Visit to the regional hospital authority: they want robots to take over the trolley runs from pharmacy and stores to the wards. The product is a self-driving, shelf-carrying robot, loaded by hand. Their framework tender and our other enquiries come to 120 a year. It is to be a middle-priced machine.

**Load.** It carries their own totes: six of 240 x 210 x 173 mm and two of 240 x 102 x 173 mm. Payload is 80 kg on three levels: 30, 30 and 20 kg from the bottom up. Staff load from either long side, with no level below 450 mm or above 1,400 mm.

**Route.** Dry, heated corridors shared with patients; IP20 is enough. It must:
- be no wider than 650 mm, for the old doors
- turn on the spot in a lift car 1,100 mm wide
- climb 1:12 ramps and cross sills of 10 mm
- travel at 1.2 m/s, and stop fully loaded within 0.75 m on the level

Empty, it may weigh 120 kg at most, as technicians move it by van with a tail lift.

**Power.** A shift is 8 hours at a mean draw of 120 W. Their workshops keep 25.6 V equipment, so that voltage is fixed. It docks by itself and must be full again within 4 hours.

**Safety.** The tender asks for ISO 3691-4, and for an emergency stop within reach on every side. Porters must be able to push a stopped robot out of the way.

**Service.** The tender gives points for repair by the authority's own technicians with hand tools, and for wearing parts that can be bought from more than one source.

**Our side.** We are a small equipment builder with machining, sheet metal, welding and assembly in house. The usual suppliers do castings, forgings, mouldings, prints, formed plastics, extrusions, springs, rubber, joinery and electronics.

**Design reasoning**

**What the route asks of the drive**

I calculate with 190 kg: 80 kg of payload and at most 110 kg for the robot with its totes. On a 1:12 ramp the weight pulls back with 190 x 9.81 x 0.083 = 155 N. Rolling resistance at 2% adds 37 N. A stop at 1.5 m/s² takes 1.2² / 3 = 0.48 m and needs 190 x 1.5 = 285 N at the floor. That leaves 0.27 m, or 0.22 s, for the sensors to react.

**Turning inside a lift car**

Two driven wheels at mid-length let the robot turn about its own centre. The widest sweep is at the camera deck, 794 x 528 mm with 44 mm corners: √(353² + 220²) + 44 = 460 mm radius, a 920 mm circle. Driven wheels 250 mm nearer one end would give free casters at the other end only, but the far corner would then sweep 686 mm. That circle is 1,372 mm and does not fit the car.

**Six wheels on an uneven floor**

Two drive wheels and four casters cannot all touch a ramp's foot if they are rigid. Casters stand 287 mm from the middle and trail by 25 mm, so the drive wheels must drop by up to 312 / 12 / 2 = 13 mm, and rise as much at the crest. Springing the casters would let a tall, loaded cabinet pitch at every stop. I stand the body on rigid casters and spring the drives, with 22 mm of droop and 15 mm of bump.

Each drive slides on two upright 16 mm rods. A swinging arm has fewer parts, but driving and braking forces then change the load on the tyre. The tyre's middle is 38 mm outside the rods, so 300 N gives 11.4 N m, or 243 N at the top and bottom bushes. At a friction of 0.1 they drag with 49 N, which the springs overcome.

Two springs per drive, 1.6 N/mm and compressed by 79 mm, give 126 N each. With about 47 N of the drive's own weight, each tyre carries 300 N. The stop then needs a friction of 285 / 600 = 0.47. With 500 N per tyre it would need less, but an empty robot with totes would keep only 79 N on its casters. These resist 79 x 0.262 = 21 N m, while braking makes 50 N m even with the centre of mass only 0.3 m up.

**Motor, reducer and axle**

A 200 W motor gives 0.64 N m at 3,000 rpm. Through ratio 20 at 94% that is 12 N m at 150 rpm, and a 155 mm wheel runs at 1.22 m/s. The ramp needs 192 x 0.0775 / 2 = 7.4 N m per wheel, and the stop 11 N m. Ratio 25 would reach only 0.97 m/s.

The wheel runs on a hollow C45 axle in two 6205 bearings, with the tyre's middle 5.5 mm outside that of the outer one. The reducer's shaft passes its torque through a key and does not carry the wheel. Spring-applied brakes of 0.5 N m hold 2 x 0.5 x 20 / 0.0775 = 258 N, against 155 N on the ramp.

**A straight way down for the load**

The cabinet's 5 mm floor carries its weight from the posts to four stacks of columns and pillars, at 272 x 178 mm from the centre. The casters stand at 287 x 188 mm, so the chassis sees little bending. Each caster is rated at 80 kg; the tyres take 61 of the 190 kg, so even two casters on a diagonal would carry 64 kg each.

The chassis is 4 mm S235 with tabs and slots, which locate the parts for welding. Above it, 5052 aluminium keeps the mass low: 2 mm weighs 5.4 kg/m², while 1.5 mm steel would weigh 11.8.

**Shelves open on both sides**

The levels stand at 540, 893 and 1,235 mm, with openings 274 and 263 mm high for 173 mm totes. Each lower shelf takes two full totes and a half one; the roof takes two. Open sides leave no room for diagonal braces along the robot, so 3 mm steel sills tie the posts at their feet. Rubber mats keep the totes in place.

**Seeing people**

A laser scanner looks out of a pocket at each end, and cameras watch the flanks that the corners sweep. A safety controller slows the drives, then cuts their torque. Four stop buttons cover the four sides.

**Processes for 120 a year**

- **Sheet:** laser cut, bent and rolled, so shells and shelves need no tools of their own. Edges that hands meet are broken by 0.3 mm.
- **Posts:** an extrusion, as four per robot share one section.
- **Deck covers:** vacuum formed as a pair and sawn apart, with 1 degree of draft.
- **Scanner pockets and post caps:** injection moulded with 1.5 degrees of draft.
- **Bezels, arches and hinge blocks:** printed in PETG.

Motors, reducers, bearings, casters and bushes are bought in common sizes, for the tender's points on spares.

**Battery and cables**

A 25.6 V, 40 Ah pack holds 1,024 Wh. It lies across the base ahead of the wheels and slides out sideways once the front shell is off and its strap unscrewed. Rear contacts charge it at 15 A; a side socket takes a hand charger.

Motor cables hang in free loops that take up the suspension's travel. Long runs through the base lie in ties along the girders. The cabinet's nine leads end in one plug, so it is wired on the bench.

**Assembly and repair**

The chassis is welded and coated first. Each drive is built as a module, brought in from the side and held by eight M6 screws; with the shells, its arch and its wheel off, it comes out the same way. Electronics, casters, scanners and top plate follow, then wheels, arches, rear shell, battery and front shell. The deck goes onto its columns, and the finished cabinet is bolted on with four M10.

A door in the cabinet's front opens to the router and the brake release. It tips forward 544 mm ahead of the deck, so a switch stops the robot from driving until it is shut.

**Check against the brief**

- **Totes and levels:** met; eight totes, loaded at 540 to 1,235 mm from both sides.
- **Payload 80 kg:** met with an even load. On the middle shelf, 30 x 9.81 x 0.676 / 8 = 25 N m bends two fascias of 79 x 2 mm at 6 MPa, and 5052-H32 yields at about 190. Braking makes 190 x 1.5 x 0.6 = 171 N m, and the casters resist 331 N m. With all 80 kg in the front totes, I estimate that the rear casters begin to lift at about 1.5 m/s², which leaves no margin. To be tested. Casters, shells and safety edge must move out by 40 mm all round, on a stiffer chassis with bump posts 2 mm shorter: 51 N m more, and 14.7 of then 17 mm of bump on a ramp.
- **Width 650 mm:** met; 558 mm over the wheels' caps, and 620 mm with the wider base.
- **Lift car 1,100 mm:** met; 920 mm, and with the wider base 2 x (√(343² + 245²) + 65) = 973 mm.
- **Speed 1.2 m/s:** met; 1.22 m/s on new tyres, and 1.20 after 1 mm of wear.
- **Stop in 0.75 m:** 0.48 m plus reaction; to be tested. Downhill on the ramp the same stop needs a friction of 0.73, so the computer keeps to 0.8 m/s there, and the drives' stop ramp of 1.5 m/s² must be made gentler downhill.
- **Ramp 1:12:** met for torque and wheel travel. On crests sharper than about 6 degrees, with either base, the body would pivot on its buffers.
- **Sill 10 mm:** to be tested with a run-up. From standstill, two loaded casters need about 590 N, more than the tyres can grip. So the computer backs it off for a run-up after any stop there.
- **Mass 120 kg:** estimated at 95 to 106 kg; to be weighed. The wider base and larger pack add an estimated 10 kg: 116 kg at most, and a friction of 0.50 in the stop.
- **Shift of 8 hours at 25.6 V:** missed as the pack ages. Only a new one that is drained fully lasts, 1,024 / 120 = 8.5 h; one that has lost a tenth of its capacity gives 7.7 h. It needs 50 Ah, which is 8.5 h with a fifth lost, and a larger bay that has to be worked out with the wider base.
- **Docking, and charge in 4 hours:** 40 / 15 = 2.7 h plus the final taper, and 50 / 15 = 3.3 h plus taper with the larger pack; both to be tested.
- **IP20:** to be tested.
- **ISO 3691-4:** missed as it stands. The deck stands 29 mm ahead of the safety edge, which therefore guards feet only, and a narrow wedge along each flank stays unseen. The scanners and flank cameras are also specified without a safety rating. Two safety-rated 270-degree scanners at opposite corners must replace them, at a higher price; their places, pockets and fields have to be worked out. The model that follows has neither these scanners nor the wider base, the larger pack and the brakes' hand lever, and all four hold up its release.
- **Stops on every side:** each side has one. Those on the long sides stand in the middle shelf's edge, 850 mm above the floor; on the base, at 264 mm, people would have to stoop. Reach to be tested.
- **Pushing it away:** met with the battery charged and the main switch on, missed without power. The brakes need power to release, so a flat robot needs the hand charger first. A hand lever must free them; its way out from the two brakes in the middle of the base has to be worked out.
- **Repair with hand tools:** met for casters, battery and the exchange of a whole drive; missed inside a drive, where bearings are pressed onto the axle, bushes into the carrier, and the springs need a fixture. A hand puller and a spring clamp have to be worked out, or complete drives supplied as spares.
- **Wearing parts from several sources:** met for casters, bearings and bushes; missed for the tyres, which are moulded onto their hubs, until a second moulder covers hubs too. Half of the order goes to one.
- **Middle price:** not costed; a costing must include the safety-rated scanners, the wider base and the larger pack.

Three weak spots remain. If the supply fails, the brakes stop the loaded robot at 258 / 190 = 1.36 m/s², in 0.53 m on the level. That is little below the 1.5 m/s² at which a front-heavy load lifts the rear casters; brakes of 0.8 N m would reach 413 / 190 = 2.2 m/s², and it would nod forward. An empty robot of 95 kg already gets 258 / 95 = 2.7 m/s², and its rear casters lift if its centre of mass is higher than (932 - 600) x 0.262 / 258 = 0.34 m. The wider base and larger pack raise that limit to 0.50 m; the true height has to be worked out before release. Downhill the small brakes leave only 103 / 190 = 0.54 m/s². From the 0.8 m/s that the computer allows there, they stop it in 0.59 m, and in 0.67 m with the added 10 kg. The door's hinges hold 3.6 N m against its 3.4 N m, which leaves too little for wear: a stronger pair must be chosen, with seats to suit in the printed blocks. A side push at roof height starts to lean an empty robot on its springs at an estimated 70 N. The wider stance (456 mm between casters) makes that 85 N; what topples it must be tested.

design.py (build123d, millimetres) builds the pieces and their assembly, and ends with product, the parts list, where each made piece names the folder of its shop programs. Its other words: bodies: what moves as one, the first standing still; joins: how the copies of a body hold; joints: a tree, each at 0 in the pose drawn; stops: copies that meet at the end of a range; couples: gears, screws, belts and cables; rolls: how it runs on the floor; springs: their two ends; cables: drawn only; order: each copy with the way it comes from, and how far; show: about six seconds of the product at work; along: threaded on before the wire is fixed; slings: cloth or cord fast to two bodies; carries: the load of its use; yearly: how many are made in a year; spec: the ratings, loads, sizes and flows of such a product; drives: what moves each axis; tools: tool points with their payload; tolerances: datums, sizes and fits that matter, by piece. Part 1 of 4:

FILE: design.py
"""Shelf-carrying autonomous mobile robot. The door end is the front (-x), and -y is the robot's left."""

import functools
import math

from build123d import *


def on(x, y, z, normal=(0, 0, 1), along=None):
    """A place whose z axis is the normal."""
    return Location(Plane((x, y, z), x_dir=along or ((0, 1, 0) if normal[0] else (1, 0, 0)), z_dir=normal))


def within(frames, places):
    return [frame * place for frame in frames for place in places]


def corners(x, y, z, normal=(0, 0, 1)):
    return [on(i * x, j * y, z, normal) for i in (-1, 1) for j in (-1, 1)]


def pair(x, y, z, normal=(0, 0, 1)):
    return [on(x, j * y, z, normal) for j in (-1, 1)]


def circle_of(count, pcd, z, first=0, normal=(0, 0, 1)):
    return [Rot(0, 0, first + k * 360 / count) * on(pcd / 2, 0, z, normal) for k in range(count)]


def behind(places, depth):
    """The same axes, that much further in and facing the other way: the nuts of these screws."""
    return [place * Pos(0, 0, -depth) * Rot(180, 0, 0) for place in places]


def sunk(places, depth):
    return [place * Pos(0, 0, -depth) for place in places]


UP, DOWN, FRONT, REAR, LEFT, RIGHT = (0, 0, 1), (0, 0, -1), (-1, 0, 0), (1, 0, 0), (0, -1, 0), (0, 1, 0)
ENDS = [Rot(0, 0, 180), Location()]  # what is drawn for the rear end stands at the front too
CLEAR = {3: 3.4, 4: 4.5, 5: 5.5, 6: 6.6, 8: 9, 10: 11}  # clearance holes, ISO 273
PITCH = {3: 0.5, 4: 0.7, 5: 0.8, 6: 1, 8: 1.25, 10: 1.5, 12: 1.75}
CORE = {3: 2.5, 4: 3.3, 5: 4.2, 6: 5, 8: 6.8, 10: 8.5, 12: 10.2}
CLINCH = {3: (4.2, 6.3, 1.5), 4: (5.4, 7.9, 2), 5: (6.4, 8.7, 2), 6: (8.7, 11, 4)}  # shank, body, height
STANDOFF = {3: 4.2, 5: 7.1}
WASHER_T, NUT_T, LUG_T, LUG_X, LUG_L = 0.8, 3.2, 1, 9.5, 12  # M4 washer, nut and ring terminal
SKIN = 2  # aluminium sheet of shells, bands, shelves and walls, bent at a radius of one thickness
SEAM = 0.3  # shells, trims and plinth are halves that meet at mid-length
EDGE_BREAK = 0.3  # on the cut edges of the sheets that a hand meets
TAPE = 0.5  # double-sided foam tape lets acrylic grow on aluminium
MOULDED, DRAFT = 2.5, math.tan(math.radians(1.5))  # wall of the plastic trims, and draft of the moulded ones

# Base shell
BASE_X, BASE_Y, BASE_R = 358, 260, 55  # half length, half width, corner
SHELL_FRONT_Z, SHELL_REAR_Z, STEP_X0, STEP_X1 = 234, 286, 28, 68
SKIRT_Z0, SKIRT_Z1, SKIRT_T = 20, 40, 10
NOTCH_Z, NOTCH_Y, NOTCH_SLOPE, NOTCH_RIM = 181, 146, 0.36, 10
RECESS_Z, RECESS_Y0, RECESS_Y1, RECESS_DEPTH = 117, 152, 115, 14
ARCH_R, ARCH_Z, WELL_R, MOUTH_Z, ARCH_PROUD, ARCH_FOOT = 105, 79, 82, 86, SKIRT_T, 14
WELL_Z, ARCH_LIP = 93, 2  # behind the arch's lip the well is higher, so that the tyre can rise
LAMP_Z, LAMP_H, LAMP_X, LAMP_Y, LENS_T, LENS_LAP = 82, 14, 237, 197, 3, 6
LAMP_STAND, LAMP_SHEET, LAMP_FOOT = 10, 1, 14  # a carrier holds each LED strip clear of its lens, facing out
SWITCH_X, SWITCH_Z, SWITCH_D, SWITCH_BARREL, LEVER_ANGLE, LEVER_L = 229, 137, 52, 40, 64, 104
SWITCH_FLAT = 18.5  # the barrel's flat lies in a D hole
RESET_X, RESET_Z, RESET_W, RESET_H, RESET_PITCH = -178, 105, 22, 36, 25
FLANGE, FLANGE_HOLE = 24, 14  # feet of shells and bands
SHELL_FOOT = (108, 207)
SHELL_SCREW_X, SHELL_SCREW_ZS, SHELL_SCREW_SINK = 94, (58, 102), 5.2  # black screws sunk in the arches hold the shells from the side
EDGE_LEAD = on(225, BASE_Y, 34, LEFT)  # a safety edge's lead goes in behind it

# Chassis
STEEL, STEEL_BEND = 4, 5
FLOOR_Z = 22
FLOOR_TOP = FLOOR_Z + STEEL
TOP_T = 6
TOP_Z = SHELL_FRONT_Z - TOP_T
TOP_GAP, TOP_NOTCH_X = 0.5, 343
PILLAR_X, PILLAR_Y, PILLAR_D, PILLAR_PILOT = 272, 178, 25, 12
GIRDER_X, GIRDER_Y = PILLAR_X - PILLAR_D / 2, PILLAR_Y - STEEL / 2  # a girder runs from pillar to pillar and carries a drive; its end and its inner face
TONGUE_Z, GIRDER_FOOT_X, GIRDER_HEEL_Z, GIRDER_TABS = 199, 193, 128, (-85, 150)  # the battery slides out under the girder's tongue
DRIVE_GAP_X, DRIVE_GAP_Z, GIRDER_WINDOW_AT, GIRDER_WINDOW = 35, 128, (195, 177), (60, 54, 15)  # the ways of a drive and of the cables through a girder
BULKHEAD_XS, BULKHEAD_FLANGE, BULKHEAD_FLANGE_Y = (ARCH_R + 1, 112), 34, 170  # the outer faces of the front and the rear one
BULKHEAD_WINDOW = (-148, 148, 42, 196, 15)  # openings are (from, to, from, to, corner radius)
BRIDGE_X0, BRIDGE_X1, BRIDGE_Y, BRIDGE_Z, BRIDGE_CUT = 201, 337, 228, 100, 290
BRIDGE_TOP = BRIDGE_Z + STEEL
BRIDGE_CUT_Y, BRIDGE_WINDOW, DRIVER_HOLE = 138, (-100, 100, 42, 76, 12), 14  # a driver reaches the electronics plate's lower screws through the bridge
TAB_Y, TAB_L, TAB_PLAY = 120, 30, 0.2
GUSSET_X, GUSSET_Y, GUSSET_Z = 290, 95, 110  # these back the low bezel and the charge block against a kick or a hard docking
CASTER_X, CASTER_Y, CASTER_D, CASTER_TRAIL, CASTER_ROOM = 287, 188, 75, 25, 132  # as far out as they can swivel within the shells
CASTER_PLATE, CASTER_HOLE_X, CASTER_HOLE_Y = (100, 80), 40, 30  # top plate with the 80 x 60 holes of EN 12532
STUD_GRIP, COLUMN_AF, COLUMN_THREAD = 20, 30, 25
RISER_X, RISER_L, RISER_W = 150, 184, 48  # cable ways through the top and deck plates
GUARD_WALL, GUARD_LIP = 2, 1
TIE_BASE, TIE_FOOT, TIE_W, TIE_T, SMALL_TIE, LARGE_TIE = 19, 3, 4.8, 1.2, 13, 21.6  # cable ties on their mounts; the last two are their loops
TRUNK_Z, TRUNK_TIE_XS, TIE_PEG = 213, (-195, -60, 90), 6.5  # the cables run along the girders' outer faces

# Drive: sizes along the axle run outward from the robot's middle
WHEEL_D, WHEEL_W, WHEEL_S, TREAD = 155, 40, 226, 12
AXLE_Z = WHEEL_D / 2
COVER_D, COVER_H, COVER_BORE, CAP_D, CAP_T = 144, 9, 54, 60, 4
COVER_RING_D, COVER_RING_W, COVER_RING_Z = 124, 1.2, 4.5  # the groove round the cover, and its floor
HUB_D, HUB_RIM, HUB_WEB, HUB_PCD, HUB_PILOT = WHEEL_D - 2 * TREAD, 6, 8, 42, 2
RIM_GROOVES, RIM_GROOVE_W, RIM_GROOVE_DEPTH = (8, 20, 32), 4.15, 2  # the tread is keyed into these and into a knurl
CARRIER_S, CARRIER_H, CARRIER_DEPTH, CARRIER_TOP = 194, 65, 54, 115
BEARING_BORE, BEARING_D, BEARING_W, BEARING_SHOULDER, SPACER_L = 25, 52, 15, 46, 12  # 6205
BEARING_S = CARRIER_S + CARRIER_DEPTH - 2 * BEARING_W - SPACER_L
RETAINER_T, LOCK_NUT_T = 3, 7
AXLE_S, AXLE_FLANGE_D, AXLE_FLANGE_T, AXLE_COLLAR, AXLE_HOLLOW, AXLE_KEYED = CARRIER_S + 4, 56, 8, 32, 19.5, 30
AXLE_L = WHEEL_S + WHEEL_W - HUB_WEB + HUB_PILOT - AXLE_S
AXLE_THREAD, AXLE_RELIEF, AXLE_RELIEF_D = 6.5, 2.65, 22.6  # M25 x 1.5 for a KM5 nut
AXLE_SEAT = BEARING_BORE + 0.01  # the middle of k6: both inner rings are pressed on
CAP_NECK, CAP_NECK_L, CAP_STEP, CAP_THREAD, CAP_DEPTH = 22, COVER_H - SEAM, 2, 5, 7
FRAME, FRAME_PCD, SPIGOT_D, SPIGOT_L, SHAFT_D, KEY, KEYWAY = 60, 70, 50, 3, 14, 5, 9.3  # 60 mm servo flange, DIN 6885 key
REDUCER_L, MOTOR_L, BRAKE_L, ENCODER_L, RATIO = 70, 64, 24, 18, 20
MOTOR_S = CARRIER_S - REDUCER_L
BRAKE_S = MOTOR_S - MOTOR_L
ENCODER_S = BRAKE_S - BRAKE_L

# Suspension: the body stands on its four casters. Each drive slides on two upright rods, and two soft springs press its tyre down with 300 N:
# enough to grip in a stop of 1.5 m/s2 with the rated load, and too little to lift a caster, at whichever end the load stands
DROOP, BUMP = 22, 15  # the foot of an 8 degree ramp takes 20 of droop, and a sill 15 of bump
ROD_X, ROD_S, ROD_D, ROD_TOP, ROD_THREAD = 48, 208, 16, 192, 15
ROD_L = ROD_TOP - FLOOR_TOP
BUSH_D, BUSH_L, BUSH_FLANGE_D, BUSH_FLANGE_T, BUSH_PLAY = 18, 16, 24, 1, 0.06  # ISO 3547 flanged bush
ROD_FIT = ROD_D - 0.03  # f7: a pressed-in bush may close to just under its nominal bore
BUFFER_D, BUFFER_T, REBOUND_D, REBOUND_T, BUMP_POST_THREAD = 25, 8, 26, 3, 15
BUMP_POST_Z = CARRIER_TOP + BUMP + BUFFER_T
BUMP_POST_L = ROD_TOP - BUMP_POST_Z
WING_X, WING_DEPTH, WING_Z = 62, 2 * (ROD_S - CARRIER_S), FLOOR_TOP + REBOUND_T + DROOP + BUSH_FLANGE_T  # the carrier's wings hold the bushes
SPRING_WIRE, SPRING_D, SPRING_COILS, SPRING_FREE = 2.2, 22, 19, 155
SPRING_Z = CARRIER_TOP + BUSH_FLANGE_T
SPRING_L = ROD_TOP - SPRING_Z
GUIDE_S, GUIDE_REACH, GUIDE_GAP = GIRDER_Y + STEEL, CARRIER_S + WING_DEPTH, 2  # foot and head hold the rods, and are screwed to the girder's outer face
GUIDE_X, GUIDE_EAR_Z, GUIDE_TOP = 84, 122, 142
FOOT_SCREW_X, FOOT_SCREW_ZS, HEAD_SCREW_X, HEAD_SCREW_ZS = 74, (48, 110), 25, (154, 171)

# Supply and electronics in the base
BATTERY_W, BATTERY_Y, BATTERY_H = 92, 206, 164  # two rows of four prismatic cells
BATTERY_X = -(BULKHEAD_XS[0] + BRIDGE_X0) / 2  # the front bulkhead and the caster bridge guide it out, past the wheel arch
BATTERY_SOCKETS, BATTERY_SOCKET_Z, BATTERY_SOCKET_L = {"minus": -140, "plus": -64, "charge": 64, "data": 140}, 130, 10  # in its front face, away from the strap
STRAP_W, STRAP_FOOT, PAD_T, PAD_SQUEEZE = 40, 23, 6, 2
PANEL_T, PANEL_Y, PANEL_Z0, PANEL_Z1 = 5, 174, 34, 222
ENTRY_Y, ENTRY_Z, ENTRY = 80, 94, (36, 50, 10)  # the motors' cables are gripped where they pass the electronics plate
ENTRY_WAYS = {"motor": (0, 6), "brake": (-12, 3.5), "encoder": (12, 4.5)}  # height in the entry, and cable
BOARD_L, BOARD_W, BOARD_T, BOARD_R, BOARD_Z, BOARD_LIFT, BOARD_EDGE = 140, 90, 1.6, 3, 168, 8, 5
BOARD_PLUGS = {"supply": (-56, -33), "front scanner": (-14, -35), "rear scanner": (-2, -35), "router": (10, -35), "data": (62.5, 1.25),
               "computer": (-56, 33), "safety relay": (-45.5, 35), "left drive": (-36.5, 35), "right drive": (-27.5, 35),
               **{f"light {k + 1}": (11 * k - 6, 35) for k in range(6)}}  # pin 1 of each JST socket
CONTACT_L, CONTACT_W, CONTACT_T, CONTACT_Z, CONTACT_PITCH = 150, 14, 3, (56, 82), 110
CONTACT_SLEEVE = 7  # brass sleeves take the nuts' clamp off the plastic
BEZEL_X, BEZEL_BOX_Y, BEZEL_BOX_Z, BEZEL_BLEND = 335, 92, 97, 4
BEZEL_BACK_Y = 142  # from here its back is bevelled, and the casters swivel past
SCANNER_X, SCANNER_Z, SCANNER_D, SCANNER_BODY, SCANNER_BRACKET_T, SCANNER_STEP_X = 314, 132, 50, 60, 3, 277
POCKET_X, POCKET_TAPER = 283, 25
POCKET_WALL, POCKET_FLANGE_X, POCKET_FLANGE_Y, POCKET_BOSS = 3, 264, 110, 10
POCKET_BLEND, BOSS_BLEND = POCKET_WALL / 2, 1  # the roots of the pocket's flange and of its bosses
CAMERA_W, CAMERA_H, CAMERA_L, CAMERA_PITCH, LOW_CAMERA_Z, CAMERA_Z = 78, 26, 28, 45, 66, 358

# Neck and deck
NECK_X, NECK_Y, NECK_R, NECK_FLARE = 296, 235, 40, 125
BAND_Y = BASE_Y - SKIN - TOP_GAP
STOP_Z, STOP_HOLE, STOP_D, COLLAR_D, COLLAR_T = 850, 22.3, 40, 44, 6  # IEC 60947-5-1 panel hole; the side buttons stand in the middle shelf's edge
NOTCH_W, OVER_NOTCH = 3.2, 24.1  # its key notch
DECK_X, DECK_Y, DECK_R, DECK_Z, TRIM_Z, DECK_TOP = 397, 264, 44, 300, 311, 412
PLATE_T = 5
DECK_FLOOR = DECK_Z + PLATE_T
DECK_WINDOW_AT, DECK_WINDOW, FLOOR_WINDOW_X, FLOOR_WINDOW = (160, 150), (130, 70, 20), 125, (190, 240, 30)  # these lighten the deck plate and the cabinet floor
COVER_T, COVER_DRAFT, COVER_EDGE, COVER_OPEN_X, COVER_OPEN_Y = 3, 1, 7, 368, 200  # the covers lean in by their draft
BRACKET_T = 3
POD_X, POD_Y, POD_MOUTH, POD_LAP = 90, 200, (116, 58), 8
WINDOW_W, WINDOW_H, WINDOW_LAP, WINDOW_MOUTH, FUNNEL, FRAME_T = 176, 66, 5, (120, 46), 21, 3
OBLONG_X, OBLONG_Z, OBLONG_L, OBLONG_W, OBLONG_EDGE = 197, 354, 155, 26, 6
CORNER_SCREW_X, CORNER_SCREW_Z = 100, 398  # in each cover's upper corners, beside the pods
RELAY_W, RELAY_L, RELAY_H, RAIL_W, RAIL_H, RAIL_L = 64, 125, 86, 35, 7.5, 100  # the safety controller on its EN 60715 rail
BARB, CLAW_L = 0.5, 18  # the snaps of the controller's foot and of the ties' push mounts
SOCKET_W, SOCKET_H, SOCKET_THREAD, SOCKET_THREAD_L, PLUG_H = 40, 30, 32, 12, 46  # the cabinet's harness plugs into the deck

# Cabinet
CAB_X, CAB_Y, CAB_R, CAB_Z, PLINTH_INSET = 390, 225, 30, 432, 4
POST, POST_CAP = 52, 20  # the bevelled top of a post is a cap of its own
POST_WALL, POST_FACE, POST_PORT, POST_HOLE, POST_THREAD, CAP_SLEEVE, SLEEVE_H, CAP_GAP = 2.5, 5, 22, 26, 24, 11, 2.7, 0.7
POST_EYE_AT, POST_EYE_Z, POST_EYE = 9, 850, 3.5  # the small hole in a post's flank
OPEN_X, OPEN_Y = CAB_X - POST, CAB_Y - POST
LOWER_Z, MIDDLE_Z, ROOF_Z, FASCIA = 540, 893, 1235, 79
LIP, SHELF_TAB_Y, LINER_T, MAT_T = 15, 208, 1.5, 2
POST_LEVELS = {LOWER_Z: (470, 515), MIDDLE_Z: (838, 872), ROOF_Z: (1178, 1203)}  # screws into the posts
WALL_LEVELS, WALL_FLANGE = (470, 838, 1178), 35
SILL_T, SILL_Y0, SILL_Y1, SILL_Z0, SILL_Z1 = 3, 185, 217, 460, 530  # steel beams that hold the posts upright when the robot brakes
RIB_X, RIB_H, RIB_W, RIB_FLANGE, RIB_Y = 113, 28, 40, 18, 200
BAR_X0, BAR_X1, BAR_Z, BAR_H, BAR_LAP, BAR_FLANGE, BAR_STAND = -290, 177, 1200, 18, 5, 2, 10
BAR_SCREWS = ((-275, 1174), (257, 1198))
DOOR_Y, DOOR_Z0, DOOR_Z1, DOOR_R, DOOR_T, DOOR_GAP = 143, 456, 1090, 15, 1.5, 1.5
DOOR_SCREW_Y, DOOR_SCREW_INSET = 125, 17
DOOR_DISC_D, DOOR_DISC_T, MAGNET_Y, MAGNET_Z = 16, 1, -105, 1070  # the discs in the door's upper corners: two washers, and the head of the door switch's magnet
MAGNET_D, MAGNET_L, DOOR_SWITCH_W, DOOR_SWITCH_GAP = 10, 24, 26, 3  # the switch opens once the door's top has moved by 15
DOOR_FRAME_T, DOOR_FRAME_INSET, DOOR_SWING = 1, 10, 90
STAY_W, STAY_T, STAY_END, STAY_Z, STAY_PLATE_T = 15, 1.2, 9, 1040, 4
PULL_Z, PULL_W, PULL_H, PULL_DEPTH = 1031, 92, 22, 16
PIVOT_X, PIVOT_Z, PIVOT_BOSS = -379, 528, 8
HINGE_D, HINGE_L, HINGE_FIN, HINGE_SHAFT, LEAF_T, LEAF_HOLES = 8, 13, (7, 2), 5, 2, (11, 25)  # torque hinges, keyed into the lugs
BLOCK_Y0, BLOCK_Y1, BLOCK_Z0, BLOCK_Z1, BLOCK_T, LUG_W = DOOR_Y + 1.6, 192, 520, 598, 8, 15
ROOF_STOP_Z, ANTENNA_X, ANTENNA_Y, ANTENNA_D, ANTENNA_H = 1206, 257, -185, 28, 131
LINER_Z0, LINER_Z1, LINER_TAB_Y, ROUTER_Z, CATCH_Z = 500, 1230, 148, 940, 1063
HARNESS_X, HARNESS_Y, HARNESS_HOLE, LINER_OPENING = -355, 157, 26, (180, 54, 12)  # the cables' way to the roof
POST_LINER_GAP = 3
LOWER_LINER_L, UPPER_LINER_L = (top - FASCIA - z - 2 * POST_LINER_GAP for z, top in ((LOWER_Z, MIDDLE_Z), (MIDDLE_Z, ROOF_Z)))
VENTS = [(y, ROOF_Z - 14) for y in (130, 105, 90, 75)] + [(j * 148, ROOF_Z - 34) for j in (-1, 1)]
TOTE_L, TOTE_W, HALF_TOTE_W, TOTE_H, TOTE_RIM = 240, 210, 102, 173, 6
LABEL, LABEL_CLIP = (72, 82), 8

# Places
WHEELS = [Pos(0, 0, AXLE_Z) * Rot(0, 0, turn) * Rot(90, 0, 0) for turn in (0, 180)]  # z points outward; left, right
CASTERS = corners(CASTER_X, CASTER_Y, 0)
PILLARS = corners(PILLAR_X, PILLAR_Y, 0)
GIRDERS = [Pos(0, j * PILLAR_Y) for j in (-1, 1)]
GIRDER_GUARDS = [on(GIRDER_WINDOW_AT[0], j * GIRDER_Y, GIRDER_WINDOW_AT[1], (0, j, 0)) for j in (-1, 1)]
BULKHEADS = [end * Pos(x, 0) for end, x in zip(ENDS, BULKHEAD_XS)]
RODS = [Pos(i * ROD_X, ROD_S) for i in (-1, 1)]  # those of the right guide; turned round, it is the left
ALL_RODS, BUMP_POSTS = within(ENDS, RODS), pair(0, ROD_S, BUMP_POST_Z)
BUSHES = within(ALL_RODS, [on(0, 0, WING_Z, DOWN), on(0, 0, CARRIER_TOP)])
PANEL = on(BULKHEAD_XS[1] + PANEL_T, 0, 0, REAR)  # x runs to the right, y up, z off the electronics plate
SERVO_DRIVES = [PANEL * Pos(i * 138, 122) * Rot(0, 0, 90) for i in (-1, 1)]
CONTACTOR, GROUND = PANEL * Pos(0, 94), PANEL * Pos(0, 52)
BOARD = PANEL * Pos(0, BOARD_Z, BOARD_LIFT)
BOARD_HOLES = corners(BOARD_L / 2 - BOARD_EDGE, BOARD_W / 2 - BOARD_EDGE, BOARD_T)
FUSE, CHARGE_FUSE = (Pos(-241, j * 88, BRIDGE_TOP) * Rot(0, 0, 90) for j in (-1, 1))
CONTROL_FUSE, CONVERTER = Pos(223, -60, BRIDGE_TOP) * Rot(0, 0, 90), Pos(250, 73, BRIDGE_TOP)
DIODE = Pos(306, 0, FLOOR_TOP) * Rot(0, 0, 90)
GUSSETS = within(ENDS, [Pos(0, j * GUSSET_Y) for j in (-1, 1)])
ENTRIES = [PANEL * Pos(i * ENTRY_Y, ENTRY_Z) for i in (-1, 1)]
RISERS = [Pos(i * RISER_X, 0) for i in (-1, 1)]
COMPUTER, IMU, SPEAKER = Pos(0, 0, DECK_FLOOR) * Rot(0, 0, -90), Pos(-215, -95, DECK_FLOOR), Pos(-345, -110, DECK_FLOOR) * Rot(0, 0, 90)
RELAY, SOCKET = Pos(235, 0, DECK_FLOOR), Pos(HARNESS_X, HARNESS_Y, DECK_FLOOR) * Rot(0, 0, 90)
LINER_X = -OPEN_X - SKIN
LINER_GUARD = on(-OPEN_X, 60, 1192, FRONT)
LINER_PORT = on(-OPEN_X, 100, STOP_Z, FRONT)  # the side buttons' leads pass here, clear of the door's stay
ROUTER, CATCH, RELEASE = on(LINER_X, 0, ROUTER_Z, FRONT), on(LINER_X, 0, CATCH_Z, FRONT), on(LINER_X, -50, 780, FRONT)
DOOR_SWITCH, MAGNET = (on(x, MAGNET_Y, MAGNET_Z, FRONT) for x in (LINER_X, -CAB_X))
DOOR_SWITCH_PORT = on(0, -DOOR_SWITCH_W / 2 - 3, 15, LEFT)
COMPUTER_PORTS = [on(y, side * 63, 20, (0, side, 0)) for side, row in ((1, range(-80, 81, 20)), (-1, range(-80, 81, 40))) for y in row]  # nine face the rear
RELAY_PORTS = [on(x, j * (RELAY_L / 2 + 3), z, (0, j, 0)) for j in (-1, 1) for z in (25, 50, 75) for x in (-21, 0, 21)]
ROUTER_PORTS, RELEASE_PORT = [on(x, 43, 15, RIGHT) for x in (-20, 10, 25)], on(0, 21, 15, RIGHT)
EAR_T = 3
EAR_PITCH = {"drive": 130, "contactor": 62, "ground": 86, "fuse": 80, "converter": 64, "socket": 52, "computer": 196, "imu": 52, "speaker": 76, "router": 132, "catch": 62, "diode": 72, "release": 66, "door": 40}
SWITCH = on(SWITCH_X, -BASE_Y, SWITCH_Z, LEFT) * Rot(0, 0, LEVER_ANGLE)
RESET = on(RESET_X, -BASE_Y, RESET_Z, LEFT)
INLET = on(SWITCH_X, BASE_Y, SWITCH_Z, RIGHT)  # for a hand charger
STOPS = [on(0, -CAB_Y, STOP_Z, LEFT), on(0, CAB_Y, STOP_Z, RIGHT), on(-CAB_X, 0, ROOF_STOP_Z, FRONT), on(CAB_X, 0, ROOF_STOP_Z, REAR)]
ANTENNA = Pos(ANTENNA_X, ANTENNA_Y, ROOF_Z)
LAMPS = [Rot(0, 0, turn) * Pos(0, 0, LAMP_Z) * Rot(flip, 0, 0) for turn in (180, 0) for flip in (0, 180)]
CONTACTS = [on(BASE_X - SKIN - CONTACT_T, 0, z, REAR) for z in CONTACT_Z]
COVER_X, COVER_Y, COVER_LEAN = DECK_X - SKIN, DECK_Y - SKIN, math.tan(math.radians(COVER_DRAFT))
WINDOW = Pos(COVER_X - (CAMERA_Z - TRIM_Z) * COVER_LEAN, 0, CAMERA_Z) * Rot(0, -COVER_DRAFT, 0) * on(0, 0, 0, REAR)
OBLONG = Pos(0, -COVER_Y + (OBLONG_Z - TRIM_Z) * COVER_LEAN, OBLONG_Z) * Rot(-COVER_DRAFT, 0, 0) * on(0, 0, 0, LEFT)
OBLONG_STANDS = [Pos(OBLONG_X, 0, 0), Pos(OBLONG_X, 0, 0) * Rot(0, 0, 180)]
FINGER_HOLES = [on(i * (OBLONG_X - CORNER_SCREW_X), CORNER_SCREW_Z - OBLONG_Z, 0) for i in (-1, 1)]
OBLONG_HOLES = corners(OBLONG_L / 2 - OBLONG_EDGE, OBLONG_W / 2 - OBLONG_EDGE, SKIN)
PODS = [Location(), Rot(0, 0, 180)]
POD_WINDOW = on(0, SEAM + SKIN + FRAME_T - COVER_Y, CAMERA_Z, LEFT)
CAMERA_STANDS = [Rot(0, 0, 180) * Pos(BASE_X - 6 - CAMERA_L, 0, FLOOR_TOP)]  # low, front, rear, left, right
CAMERA_STANDS += [end * Pos(COVER_X + 2 - FUNNEL - CAMERA_L, 0, DECK_FLOOR) for end in ENDS]
CAMERA_STANDS += [Rot(0, 0, turn) * Pos(COVER_Y - FUNNEL - CAMERA_L, 0, DECK_FLOOR) for turn in (-90, 90)]
CAMERA_HEIGHTS = [LOW_CAMERA_Z - FLOOR_TOP] + 4 * [CAMERA_Z - DECK_FLOOR]
CAMERAS = [stand * Pos(0, 0, height) for stand, height in zip(CAMERA_STANDS, CAMERA_HEIGHTS)]
POSTS = [Pos(i * OPEN_X, j * OPEN_Y, CAB_Z) * Rot(0, 0, turn) for i, j, turn in ((-1, -1, 180), (-1, 1, 90), (1, -1, -90), (1, 1, 0))]
POST_L = ROOF_Z - POST_CAP - CAB_Z
POST_LINERS = [pair(OPEN_X, OPEN_Y + POST / 2, (z + top - FASCIA) / 2, FRONT) for z, top in ((LOWER_Z, MIDDLE_Z), (MIDDLE_Z, ROOF_Z))]
RIBS = [Pos(i * RIB_X, 0, z - SKIN) for z in POST_LEVELS for i in (-1, 1)]
BAR_L, BAR_X = BAR_X1 - BAR_X0, (BAR_X0 + BAR_X1) / 2
BARS = [on(BAR_X, j * (CAB_Y - SKIN), BAR_Z, (0, j, 0)) for j in (-1, 1)]
BAR_CARRIERS = [on(0, j * (CAB_Y - SKIN - BAR_STAND) + (j < 0) * SKIN, 0, LEFT) for j in (-1, 1)]
TOTES = [Pos(x, -20, z + MAT_T) for z in (LOWER_Z, MIDDLE_Z) for x in (-175, 140)] + [Pos(x, -30, ROOF_Z + MAT_T) for x in (-207, 108)]
HALF_TOTES = [Pos(332, -48, z + MAT_T) for z in (LOWER_Z, MIDDLE_Z)]
LABELS = [tote * on(-HALF_TOTE_W / 2, -62, 135, FRONT) for tote in HALF_TOTES] + [TOTES[4] * on(TOTE_RIM - TOTE_W / 2, 18, 47, FRONT)]
DECK_RUN_Y, ROOF_RUN_X = 147.5, -305  # where the cables run across the deck and the roof
TRUNK_TIES = [on(x, j * (GIRDER_Y + STEEL), TRUNK_Z, (0, j, 0)) for j in (-1, 1) for x in TRUNK_TIE_XS]
ROOF_TIES = [on(i * RIB_X, 0, ROOF_Z - SKIN - RIB_H, DOWN) for i in (-1, 1)] + [on(x, y, ROOF_Z - SKIN, DOWN, RIGHT) for x, y in ((ROOF_RUN_X, 40), (ROOF_RUN_X, -120))]
DECK_TIES = [Pos(x, DECK_RUN_Y, DECK_FLOOR) for x in (-240, -60, 60)]
LINER_TIES = [on(LINER_X, y, z, FRONT, UP) for y, z in ((HARNESS_Y, 560), (HARNESS_Y, 780), (HARNESS_Y, 1110), (18, 760), (-85, 1110))]
STOP_TIES = [on(-RIB_X, y, MIDDLE_Z - SKIN - RIB_H, DOWN, RIGHT) for y in (-130, 0, 130)] + [on(LINER_X, y, z, FRONT, UP) for y, z in ((97, 770), (103, 1000))]


def ears(place, unit):
    """The two fixing holes of a bought box."""
    return [place * Pos(i * EAR_PITCH[unit] / 2, 0, EAR_T) for i in (-1, 1)]


# Screws: each place is the middle of the face under the head, and the shank points to -z
CASTER_SCREWS = within(CASTERS, corners(CASTER_HOLE_X, CASTER_HOLE_Y, BRIDGE_Z - 3, DOWN))
FOOT_SCREWS, HEAD_SCREWS = ([on(i * x, GUIDE_S + STEEL, z, RIGHT) for i in (-1, 1) for z in levels] for x, levels in ((FOOT_SCREW_X, FOOT_SCREW_ZS), (HEAD_SCREW_X, HEAD_SCREW_ZS)))
GUIDE_SCREWS = FOOT_SCREWS + HEAD_SCREWS
LOWER_ROD_SCREWS, UPPER_ROD_SCREWS = within(RODS, [on(0, 0, FLOOR_Z, DOWN)]), within(RODS, [on(0, 0, ROD_TOP + STEEL)])
BUMP_POST_SCREW = on(0, ROD_S, ROD_TOP + STEEL)
FLANGE_SCREWS = pair(-23, 140, SHELL_FRONT_Z)
TOP_SCREWS = within(BULKHEADS, FLANGE_SCREWS)
REDUCER_SCREWS = circle_of(4, FRAME_PCD, CARRIER_S + CARRIER_DEPTH + RETAINER_T, 45)
MOTOR_SCREWS = circle_of(4, FRAME_PCD, MOTOR_S - 8, 45, DOWN)
BRAKE_SCREWS = circle_of(3, 48, ENCODER_S, 30, DOWN)
ENCODER_SCREWS = circle_of(2, 46, ENCODER_S - 2, 0, DOWN)
WHEEL_SCREWS = circle_of(4, HUB_PCD, WHEEL_S + WHEEL_W, 45)
CAP_STUD = on(0, 0, WHEEL_S + WHEEL_W - HUB_WEB + HUB_PILOT, DOWN)
ARCH_SCREWS = [on(i * (WELL_R + ARCH_FOOT / 2), -y, FLOOR_Z, DOWN) for i in (-1, 1) for y in (234, 251)]
SHELL_SCREWS = [on(SHELL_SCREW_X, j * BASE_Y, z, (0, j, 0)) for j in (-1, 1) for z in SHELL_SCREW_ZS]  # on the shell's face
ARCH_WEB = ARCH_PROUD - SHELL_SCREW_SINK
BEZEL_SCREWS = pair(BEZEL_X + 10, 125, FLOOR_Z, DOWN)
STRAP_SCREWS = [place for i in (-1, 1) for place in pair(BATTERY_X + i * STRAP_W / 4, BATTERY_Y + 16, FLOOR_TOP + SKIN)]
PANEL_SCREWS = [PANEL * Pos(i * 158, z) for z in (42, 205) for i in (-1, 1)]
UNIT_SCREWS = [*ears(SERVO_DRIVES[0], "drive"), *ears(SERVO_DRIVES[1], "drive"), *ears(CONTACTOR, "contactor"), *ears(GROUND, "ground")]
FUSE_SCREWS, DIODE_SCREWS = ears(FUSE, "fuse") + ears(CHARGE_FUSE, "fuse"), ears(DIODE, "diode")
CONTROL_SCREWS = ears(CONTROL_FUSE, "fuse") + ears(CONVERTER, "converter")
DECK_UNIT_SCREWS = [*ears(COMPUTER, "computer"), *ears(IMU, "imu"), *ears(SPEAKER, "speaker"), *ears(SOCKET, "socket")]
RAIL_SCREWS = [on(i * (RAIL_L / 2 - 8), 0, 1) for i in (-1, 1)]
LINER_STUD_NUTS = [*ears(ROUTER, "router"), *ears(CATCH, "catch"), *ears(RELEASE, "release"), *ears(DOOR_SWITCH, "door")]
SCANNER_SCREWS = corners(22, 22, SCANNER_Z - SCANNER_BRACKET_T, DOWN)
SCANNER_FOOT_SCREWS = pair(250, 20, BRIDGE_TOP + SCANNER_BRACKET_T)
POCKET_SCREWS = pair(POCKET_FLANGE_X + 7, 100, SHELL_FRONT_Z)
CAMERA_SCREWS = pair(-SKIN, CAMERA_PITCH / 2, 0, FRONT)
CAMERA_FOOT_SCREWS = pair(-19, 18, SKIN)
FRONT_BAND_FOOT, REAR_BAND_FOOT = (140, 245), (75, 290)
FRONT_BAND_SCREWS = [place for x in FRONT_BAND_FOOT for place in pair(-x + (18 if x > 200 else -18), NECK_Y - FLANGE_HOLE, TOP_Z, DOWN)]
REAR_BAND_SCREWS = [place for x in REAR_BAND_FOOT for place in pair(x + (-25 if x > 200 else 25), BAND_Y - FLANGE_HOLE, TOP_Z, DOWN)]
RESET_SCREWS = [RESET * Pos(0, j * RESET_PITCH / 2, SKIN) for j in (-1, 1)]
CONTACT_STUDS = [on(i * CONTACT_PITCH / 2, 0, CONTACT_T, DOWN) for i in (-1, 1)]
CONTACT_NUTS = sunk(within(CONTACTS, CONTACT_STUDS), BEZEL_X + SKIN - BASE_X - WASHER_T)
LUGS = sunk(CONTACT_NUTS[::3], -NUT_T)  # minus and plus: each lies between two nuts, so that no plastic is in the clamp
POD_SCREWS = [on(i * (POD_X - 18), -POD_Y + 10, DECK_FLOOR + SKIN) for i in (-1, 1)]
BRACKET_SCREWS = [on(i * 55, -COVER_Y + 20, DECK_FLOOR + BRACKET_T) for i in (-1, 1)]
OBLONGS = within(within(ENDS, OBLONG_STANDS), [OBLONG])
CORNER_SCREWS = [oblong * FINGER_HOLES[k] for oblong, k in zip(OBLONGS, (0, 1, 0, 1))]
CABINET_WASHERS = corners(PILLAR_X, PILLAR_Y, CAB_Z)
POST_SCREWS = within(POSTS, [on(POST_PORT, POST_PORT, -PLATE_T, DOWN)])
CAP_SCREWS = within(POSTS, [on(POST_PORT, POST_PORT, POST_L + SLEEVE_H)])
SHELF_SCREWS = {top: [place for i in (-1, 1) for z in levels for place in pair(i * (OPEN_X - SKIN), OPEN_Y + POST_HOLE, z, (-i, 0, 0))] for top, levels in POST_LEVELS.items()}
WALL_SCREWS = [on(OPEN_X + POST_HOLE, j * (OPEN_Y - SKIN), z, (0, -j, 0)) for j in (-1, 1) for z in WALL_LEVELS]
EAVE_SCREWS = pair(CAB_X, 152, ROOF_Z - 17, REAR)
LINER_SCREWS = [place for top in (LOWER_Z, MIDDLE_Z) for place in pair(SKIN - OPEN_X, LINER_TAB_Y + 10, POST_LEVELS[top][1], REAR)]
BAR_FIXINGS = [on(x, j * CAB_Y, z, (0, j, 0)) for j in (-1, 1) for x, z in BAR_SCREWS]
BONDING_SCREWS = pair(-CAB_X, 156, 452, FRONT) + [on(318, -CAB_Y, 1220, LEFT)]
DOOR_SCREWS = [place for z in (DOOR_Z0 + DOOR_SCREW_INSET, DOOR_Z1 - DOOR_SCREW_INSET) for place in pair(-CAB_X, DOOR_SCREW_Y, z, FRONT)]
STAY_EYES = behind(DOOR_SCREWS[2:], DOOR_T + DOOR_FRAME_T + CLINCH[4][2]) + pair(LINER_X, DOOR_SCREW_Y, STAY_Z, FRONT)  # two on the door, two on the liner
BLOCK_SCREWS = [on(-CAB_X - BLOCK_T + 4, j * (BLOCK_Y0 + 12), z, FRONT) for j in (-1, 1) for z in (BLOCK_Z0 + 30, BLOCK_Z1 - 14)]
PIVOTS = [on(PIVOT_X, j * BLOCK_Y0, PIVOT_Z, (0, -j, 0)) for j in (-1, 1)]  # on the lugs' faces
LEAF_X = DOOR_T + DOOR_FRAME_T - CAB_X - PIVOT_X
LEAF_NUTS = [on(LEAF_X + LEAF_T, j * LEAF_HOLES[0], LEAF_HOLES[1], REAR) for j in (-1, 1)]


# Sketches and features that many pieces share

def outline(points):
    """A face through the corners (x, y) or (x, y, radius)."""
    spots, rounds = [Vector(p[0], p[1]) for p in points], []
    for k, point in enumerate(points):
        corner, radius = spots[k], point[2] if len(point) > 2 else 0
        back, ahead = (spots[k - 1] - corner).normalized(), (spots[(k + 1) % len(spots)] - corner).normalized()
        half = math.radians(back.get_angle(ahead)) / 2
        leg, crown = (radius / math.tan(half), (back + ahead).normalized() * (radius / math.sin(half) - radius)) if radius else (0, Vector())
        rounds.append((corner + back * leg, corner + crown, corner + ahead * leg))
    edges = []
    for (start, middle, end), following in zip(rounds, rounds[1:] + rounds[:1]):
        if (end - start).length > 1e-6:
            edges.append(Edge.make_three_point_arc(start, middle, end))
        if (following[0] - end).length > 1e-6:
            edges.append(Edge.make_line(end, following[0]))
    face = Face(Wire(edges))
    return face if face.normal_at().Z > 0 else -face


def band(points, thickness, radius=None):
    """The section of bent sheet that lies to the left of a mould line; a third figure is that bend's inside radius."""
    spots, near, far = [Vector(p[0], p[1]) for p in points], [], []
    ways = [(b - a).normalized() for a, b in zip(spots, spots[1:])]
    for k, (point, spot) in enumerate(zip(points, spots)):
        before, after = ways[max(k - 1, 0)], ways[min(k, len(ways) - 1)]
        other = spot + Vector(0, 0, 1).cross(before + after) * (thickness / (1 + before.dot(after)))
        inside, turn = point[2] if len(point) > 2 else radius or thickness, before.cross(after).Z
        radii = (0, 0) if abs(turn) < 1e-9 else (inside + thickness, inside) if turn > 0 else (inside, inside + thickness)
        near.append((spot.X, spot.Y, radii[0]))
        far.append((other.X, other.Y, radii[1]))
    return outline(near + far[::-1])


def oblong(x0, x1, y0, y1, radius=0):
    return outline([(x0, y0, radius), (x1, y0, radius), (x1, y1, radius), (x0, y1, radius)])


def centred(width, height, radius=0):
    return oblong(-width / 2, width / 2, -height / 2, height / 2, radius)


def symmetric(half):
    """The corners of one half, and their mirror images across the second axis."""
    return [*half, *[(-p[0], *p[1:]) for p in half[::-1]]]


def horseshoe(x0, x1, y, radius, thickness):
    """A strip that runs from x0 round one end of the robot; the sizes are its outside."""
    return band([(x0, -y), (x1, -y), (x1, y), (x0, y)], thickness, radius - thickness)


def level(z, end=1):
    return Plane((0, 0, z), x_dir=(end, 0, 0), z_dir=UP)


def along_x(face, x0, x1, mode=Mode.ADD):
    """Extrudes a sketch in (y, z)."""
    extrude(Plane.YZ.offset(x0) * face, x1 - x0, dir=REAR, mode=mode)


def along_y(face, y0, y1, mode=Mode.ADD):
    """Extrudes a sketch in (x, z)."""
    extrude(Plane.XZ.offset(-y0) * face, y1 - y0, dir=RIGHT, mode=mode)


def along_z(face, z0, z1, mode=Mode.ADD):
    extrude(Plane.XY.offset(z0) * face, z1 - z0, dir=UP, mode=mode)


def turned(points, mode=Mode.ADD):
    """Revolves the corners (radius, z) about z."""
    revolve(Plane.XZ * outline(points), Axis.Z, mode=mode)


def boss(places, diameter, height, start=0):
    with Locations(*sunk(places, -start)):
        Cylinder(diameter / 2, height, align=(Align.CENTER, Align.CENTER, Align.MIN))


def drill(places, diameter, depth, start=0):
    with Locations(*sunk(places, start)):
        Cylinder(diameter / 2, depth, align=(Align.CENTER, Align.CENTER, Align.MAX), mode=Mode.SUBTRACT)


def core_depth(size, depth):
    return depth + 3 * PITCH[size]


def tap(places, size, depth):
    """Blind tapped holes, with the core hole and the drill's point below the thread."""
    point = CORE[size] / 2 / math.tan(math.radians(59))
    drill(places, size, depth)
    drill(places, CORE[size], core_depth(size, depth))
    with Locations(*behind(places, core_depth(size, depth))):
        Cone(CORE[size] / 2, 0, point, align=(Align.CENTER, Align.CENTER, Align.MIN), mode=Mode.SUBTRACT)


def keyed(places, depth):
    """Panel holes with their key notch."""
    drill(places, STOP_HOLE, depth)
    for place in places:
        extrude(place * oblong(0, OVER_NOTCH - STOP_HOLE / 2, -NOTCH_W / 2, NOTCH_W / 2), -depth, mode=Mode.SUBTRACT)


def feet(span, y, z):
    """Bends a foot inward from the lower edge of both side walls, between two reliefs."""
    x0, x1 = sorted(span)
    for side in (-1, 1):
        along_x(oblong(side * (y - SKIN - 1), side * (y + 1), z, z + 3 * SKIN), x0 - SKIN, x1 + SKIN, Mode.SUBTRACT)
        along_x(band([(side * (y - FLANGE), z), (side * y, z), (side * y, z + 3 * SKIN)][::side], SKIN), x0, x1)


def break_edges(size):
    """Chamfers a sheet's outline and cut-outs on both sides; small round holes stay square for their screws and clinch nuts."""
    if not size:
        return
    sides = {}
    for face in faces():
        for edge in face.edges():
            sides.setdefault(edge, []).append(face)
    skins, cut = list(faces().sort_by(SortBy.AREA)[-2:]), []
    for skin in skins:
        for edge in skin.edges().filter_by(lambda e: not e.is_closed or e.radius > 15):
            other = next(face for face in sides[edge] if face != skin)
            if skin.normal_at(edge @ 0.5).dot(other.normal_at(edge @ 0.5)) < 0.9:
                cut.append(edge)
            elif other not in skins:
                skins.append(other)
    chamfer(cut, size)


def notch(top, grow=0.0, radius=12):
    """The scanner notch in (y, z), up to that height."""
    y, z = NOTCH_Y + grow * (math.hypot(1, NOTCH_SLOPE) - NOTCH_SLOPE), NOTCH_Z - grow
    return symmetric([(y, z, radius + grow), (y + (top - z) * NOTCH_SLOPE, top)])


ORIGIN = [Location()]


# Chassis

GUSSET_TAB = (GUSSET_X + BEZEL_X) / 2


def make_chassis_floor(edge=EDGE_BREAK):
    motor, guide, wheel = BRAKE_S - GUIDE_GAP, WING_X + GUIDE_GAP, WHEEL_S - 3  # a drive sinks through the floor
    way = [(DRIVE_GAP_X, motor, 5), (DRIVE_GAP_X, GUIDE_S), (guide, GUIDE_S, 2), (guide, wheel, 5), (WELL_R, wheel, 5), (WELL_R, BASE_Y)]
    with BuildPart() as floor:
        with BuildSketch(level(FLOOR_Z)):
            RectangleRounded(2 * BASE_X - 1, 2 * BASE_Y - 1, BASE_R)
            with Locations(*CASTERS):
                Circle(CASTER_ROOM / 2, mode=Mode.SUBTRACT)
            with Locations(*ENDS):
                add(outline(symmetric(way)), mode=Mode.SUBTRACT)
            with Locations(*within(BULKHEADS, pair(-STEEL / 2, TAB_Y, 0)), *corners(BRIDGE_X0 + STEEL / 2, TAB_Y / 2, 0)):
                Rectangle(STEEL + 2 * TAB_PLAY, TAB_L + 2 * TAB_PLAY, mode=Mode.SUBTRACT)
            with Locations(*corners(GUSSET_TAB, GUSSET_Y, 0), *within(GIRDERS, [Pos(x, 0) for x in GIRDER_TABS])):
                Rectangle(TAB_L + 2 * TAB_PLAY, STEEL + 2 * TAB_PLAY, mode=Mode.SUBTRACT)
        extrude(amount=STEEL)
        drill(within(ENDS, ARCH_SCREWS + BEZEL_SCREWS), CLEAR[4], STEEL)
        drill(STRAP_SCREWS + within(CAMERA_STANDS[:1], CAMERA_FOOT_SCREWS), 4, STEEL, SKIN)
        drill(DIODE_SCREWS, 4, STEEL, EAR_T)
        break_edges(edge)
    return floor.part


def tabs(x0, y):
    for side in (-1, 1):
        along_x(oblong(side * y - TAB_L / 2, side * y + TAB_L / 2, FLOOR_Z + 1, FLOOR_TOP), x0, x0 + STEEL)


def make_bulkhead():
    """x = 0 is its outer face."""
    root = TOP_Z - STEEL - STEEL_BEND - 3
    with BuildPart() as bulkhead:
        along_x(oblong(-GIRDER_Y, GIRDER_Y, FLOOR_TOP, root), -STEEL, 0)
        along_y(band([(0, root), (0, TOP_Z), (-BULKHEAD_FLANGE, TOP_Z)], STEEL, STEEL_BEND), -BULKHEAD_FLANGE_Y, BULKHEAD_FLANGE_Y)
        tabs(-STEEL, TAB_Y)
        along_x(oblong(*BULKHEAD_WINDOW), -STEEL, 0, Mode.SUBTRACT)
        drill(FLANGE_SCREWS, CLINCH[6][0], STEEL, TOP_T)
        drill(within([BULKHEADS[1].inverse()], PANEL_SCREWS), 4, STEEL, PANEL_T)
    return bulkhead.part


def make_caster_bridge():
    """It has the threads of the units at both ends, so that front and rear are alike."""
    with BuildPart() as bridge:
        along_y(band([(BRIDGE_X1, BRIDGE_TOP), (BRIDGE_X0, BRIDGE_TOP), (BRIDGE_X0, FLOOR_TOP)], STEEL, STEEL_BEND), -BRIDGE_Y, BRIDGE_Y)
        tabs(BRIDGE_X0, TAB_Y / 2)
        along_x(oblong(*BRIDGE_WINDOW), BRIDGE_X0, BRIDGE_X0 + STEEL, Mode.SUBTRACT)
        along_z(oblong(BRIDGE_CUT, BRIDGE_X1 + 20, -BRIDGE_CUT_Y, BRIDGE_CUT_Y, 15), BRIDGE_Z, BRIDGE_TOP, Mode.SUBTRACT)
        drill(PANEL_SCREWS[:2], DRIVER_HOLE, STEEL, PANEL.position.X - BRIDGE_X0 - STEEL)
        drill(pair(PILLAR_X, PILLAR_Y, BRIDGE_TOP), PILLAR_PILOT + 0.4, STEEL)
        drill(CASTER_SCREWS[8:], CLINCH[6][0], STEEL, 3)
        drill(SCANNER_FOOT_SCREWS, 4, STEEL, SCANNER_BRACKET_T)
        drill(within(ENDS[:1], FUSE_SCREWS) + CONTROL_SCREWS, 4, STEEL, EAR_T)
    return bridge.part


def drive_gap():
    return oblong(-DRIVE_GAP_X, DRIVE_GAP_X, 0, DRIVE_GAP_Z, 8)


def make_girder():
    front, top, faces = -BULKHEAD_XS[0], TOP_Z - TOP_GAP, (-STEEL / 2, STEEL / 2)
    with BuildPart() as girder:
        along_y(outline([(-GIRDER_X, top), (-GIRDER_X, TONGUE_Z), (front, TONGUE_Z, 8), (front, FLOOR_TOP), (GIRDER_FOOT_X, FLOOR_TOP),
                         (GIRDER_FOOT_X, GIRDER_HEEL_Z, 10), (GIRDER_X, GIRDER_HEEL_Z), (GIRDER_X, top)]), *faces)
        for x in GIRDER_TABS:
            along_y(oblong(x - TAB_L / 2, x + TAB_L / 2, FLOOR_Z + 1, FLOOR_TOP), *faces)
        along_y(drive_gap(), *faces, Mode.SUBTRACT)
        along_y(Pos(*GIRDER_WINDOW_AT) * centred(*GIRDER_WINDOW), *faces, Mode.SUBTRACT)
        drill(within([GIRDERS[1].inverse()], GUIDE_SCREWS), CLINCH[6][0], STEEL, STEEL)
        drill([on(x, STEEL / 2, TRUNK_Z, RIGHT) for x in TRUNK_TIE_XS], TIE_PEG, STEEL)
    return girder.part

def make_gusset():
    edge, (x0, x1) = BEZEL_X - SEAM, (GUSSET_TAB + i * TAB_L / 2 for i in (-1, 1))
    with BuildPart() as gusset:
        along_y(outline([(GUSSET_X, FLOOR_TOP), (x0, FLOOR_TOP), (x0, FLOOR_Z + 1), (x1, FLOOR_Z + 1), (x1, FLOOR_TOP), (edge, FLOOR_TOP),
                         (edge, GUSSET_Z, 3), (edge - 12, GUSSET_Z, 3), (GUSSET_X, FLOOR_TOP + 8, 3)]), -STEEL / 2, STEEL / 2)
    return gusset.part


PILLAR_L = TOP_Z - BRIDGE_TOP


def make_pillar():
    with BuildPart() as pillar:
        turned([(0, -3), (PILLAR_PILOT / 2 - 0.5, -3), (PILLAR_PILOT / 2, -2.5), (PILLAR_PILOT / 2, 0), (PILLAR_D / 2, 0), (PILLAR_D / 2, PILLAR_L), (0, PILLAR_L)])
        tap([Pos(0, 0, PILLAR_L)], 10, COLUMN_THREAD)
    return pillar.part


def make_top_plate(edge=EDGE_BREAK):
    with BuildPart() as plate:
        with BuildSketch(level(TOP_Z)):
            RectangleRounded(2 * (BASE_X - SKIN - TOP_GAP), 2 * BAND_Y, BASE_R - SKIN - TOP_GAP)
            add(oblong(-BASE_X - 10, -TOP_NOTCH_X, -NOTCH_Y - 19, NOTCH_Y + 19, 5), mode=Mode.SUBTRACT)
            with Locations(*RISERS):
                SlotOverall(RISER_L, RISER_W, rotation=90, mode=Mode.SUBTRACT)
        extrude(amount=TOP_T)
        drill(TOP_SCREWS, CLEAR[6] + 0.4, TOP_T)
        drill(corners(PILLAR_X, PILLAR_Y, SHELL_FRONT_Z), 12, TOP_T)
        drill(within(ENDS, POCKET_SCREWS), CLEAR[4], TOP_T)
        drill(FRONT_BAND_SCREWS + REAR_BAND_SCREWS, CLEAR[6], TOP_T)
        break_edges(edge)
    return plate.part


# Drive and suspension

WING_Y0, WING_Y1 = WING_Z - AXLE_Z, CARRIER_TOP - AXLE_Z


def make_drive_carrier():
    """Its origin is the middle of the reducer's face; y runs up and z outward."""
    half = CARRIER_H / 2
    with BuildPart() as carrier:
        along_z(oblong(-half, half, -half, WING_Y1), 0, CARRIER_DEPTH)
        along_z(oblong(-WING_X, WING_X, WING_Y0, WING_Y1), 0, WING_DEPTH)
        drill([on(i * ROD_X, WING_Y1, WING_DEPTH / 2, RIGHT) for i in (-1, 1)], BUSH_D, WING_Y1 - WING_Y0)
        chamfer(carrier.edges().filter_by(GeomType.CIRCLE), 0.5)
        top = [Pos(0, 0, CARRIER_DEPTH)]
        drill(top, BEARING_D, 2 * BEARING_W + SPACER_L)
        drill(top, BEARING_SHOULDER, CARRIER_DEPTH)
        turned([(0, 0), (SPIGOT_D / 2 + 0.5, 0), (SPIGOT_D / 2, 0.5), (SPIGOT_D / 2, SPIGOT_L + 1), (0, SPIGOT_L + 1)], Mode.SUBTRACT)
        turned([(0, CARRIER_DEPTH - 0.5), (BEARING_D / 2, CARRIER_DEPTH - 0.5), (BEARING_D / 2 + 0.5, CARRIER_DEPTH), (0, CARRIER_DEPTH)], Mode.SUBTRACT)
        drill(circle_of(4, FRAME_PCD, CARRIER_DEPTH, 45), CLEAR[5], CARRIER_DEPTH)
    return carrier.part


def make_guide_foot():
    root = FLOOR_TOP + STEEL_BEND + 3
    with BuildPart() as foot:
        along_y(outline(symmetric([(GUIDE_X, root, 4), (GUIDE_X, GUIDE_EAR_Z, 4), (WING_X, GUIDE_TOP, 4)])), GUIDE_S, GUIDE_S + STEEL)
        along_x(band([(GUIDE_S, root), (GUIDE_S, FLOOR_Z), (GUIDE_REACH, FLOOR_Z)], STEEL, STEEL_BEND), -WING_X, WING_X)
        along_y(drive_gap(), GUIDE_S, GUIDE_REACH, Mode.SUBTRACT)
        drill(FOOT_SCREWS + LOWER_ROD_SCREWS, CLEAR[6] + 0.4, STEEL)
    return foot.part


def make_guide_head():
    top = ROD_TOP + STEEL
    with BuildPart() as head:
        along_x(band([(GUIDE_REACH, top), (GUIDE_S, top), (GUIDE_S, GUIDE_TOP + GUIDE_GAP)], STEEL, STEEL_BEND), -WING_X, WING_X)
        drill([*HEAD_SCREWS, *UPPER_ROD_SCREWS, BUMP_POST_SCREW], CLEAR[6] + 0.4, STEEL)
    return head.part


def make_bump_post():
    with BuildPart() as post:
        boss(ORIGIN, BUFFER_D, BUMP_POST_L)
        tap([Pos(0, 0, BUMP_POST_L)], 6, BUMP_POST_THREAD)
    return post.part


def make_bearing_retainer():
    with BuildPart() as retainer:
        with BuildSketch():
            RectangleRounded(CARRIER_H, CARRIER_H, 4)
            Circle(BEARING_SHOULDER / 2, mode=Mode.SUBTRACT)
        extrude(amount=RETAINER_T)
        drill(circle_of(4, FRAME_PCD, RETAINER_T, 45), CLEAR[5], RETAINER_T)
    return retainer.part


def ring(outside, bore, height, edge=0.0):
    with BuildPart() as part:
        with BuildSketch():
            Circle(outside / 2)
            Circle(bore / 2, mode=Mode.SUBTRACT)
        extrude(amount=height)
        if edge:
            chamfer(part.edges().filter_by(GeomType.CIRCLE).filter_by(lambda e: e.radius > outside / 2 - 0.01), edge)
    return part.part


INNER_SPACER, OUTER_SPACER = (AXLE_COLLAR, BEARING_BORE + 0.2), (BEARING_D - 0.2, BEARING_SHOULDER)


def make_inner_spacer():
    return ring(*INNER_SPACER, SPACER_L, 0.3)


def make_outer_spacer():
    return ring(*OUTER_SPACER, SPACER_L, 0.3)


AXLE_SEAT_END = CARRIER_S + CARRIER_DEPTH - AXLE_S
AXLE_PROFILE = [(BEARING_BORE / 2 - 1, 0), (BEARING_BORE / 2, 1), (BEARING_BORE / 2, AXLE_THREAD + 1), (AXLE_SEAT / 2, AXLE_THREAD + 2), (AXLE_SEAT / 2, AXLE_SEAT_END), (AXLE_COLLAR / 2, AXLE_SEAT_END),
                (AXLE_COLLAR / 2, AXLE_L - AXLE_FLANGE_T), (AXLE_FLANGE_D / 2, AXLE_L - AXLE_FLANGE_T), (AXLE_FLANGE_D / 2, AXLE_L - 0.5), (AXLE_FLANGE_D / 2 - 0.5, AXLE_L)]


def make_axle():
    with BuildPart() as axle:
        turned([*AXLE_PROFILE, (AXLE_HOLLOW / 2, AXLE_L), (AXLE_HOLLOW / 2, AXLE_KEYED), (SHAFT_D / 2, AXLE_KEYED), (SHAFT_D / 2, 0.5), (SHAFT_D / 2 + 0.5, 0)])
        turned([(r, z) for r, z in ((AXLE_RELIEF_D / 2, AXLE_THREAD), (20, AXLE_THREAD), (20, AXLE_THREAD + AXLE_RELIEF), (AXLE_RELIEF_D / 2, AXLE_THREAD + AXLE_RELIEF))], Mode.SUBTRACT)
        along_z(oblong(0, KEYWAY, -KEY / 2, KEY / 2), 0, AXLE_KEYED, Mode.SUBTRACT)
        drill(circle_of(4, HUB_PCD, AXLE_L, 45), 6, AXLE_FLANGE_T)
    return axle.part


HUB_FLOOR = WHEEL_W - HUB_WEB
HUB_INSIDE = [(HUB_D / 2 - HUB_RIM, 0), (HUB_D / 2 - HUB_RIM, HUB_FLOOR), (AXLE_FLANGE_D / 2 + 0.025, HUB_FLOOR), (AXLE_FLANGE_D / 2 + 0.025, HUB_FLOOR + HUB_PILOT)]


def rim_grooves(mode):
    for z in RIM_GROOVES:
        revolve(Plane.XZ * oblong(HUB_D / 2 - RIM_GROOVE_DEPTH, HUB_D / 2, z - RIM_GROOVE_W / 2, z + RIM_GROOVE_W / 2), Axis.Z, mode=mode)


def make_wheel_hub():
    with BuildPart() as hub:
        turned([*HUB_INSIDE, (CAP_THREAD / 2, HUB_FLOOR + HUB_PILOT), (CAP_THREAD / 2, WHEEL_W), (HUB_D / 2, WHEEL_W), (HUB_D / 2, 0)])
        rim_grooves(Mode.SUBTRACT)
        drill(circle_of(4, HUB_PCD, WHEEL_W, 45), CLEAR[6], HUB_WEB)
    return hub.part


def make_tyre():
    with BuildPart() as tyre:
        turned([(HUB_D / 2, 0), (WHEEL_D / 2, 0, 4), (WHEEL_D / 2, WHEEL_W, 4), (HUB_D / 2, WHEEL_W)])
        rim_grooves(Mode.ADD)
    return tyre.part
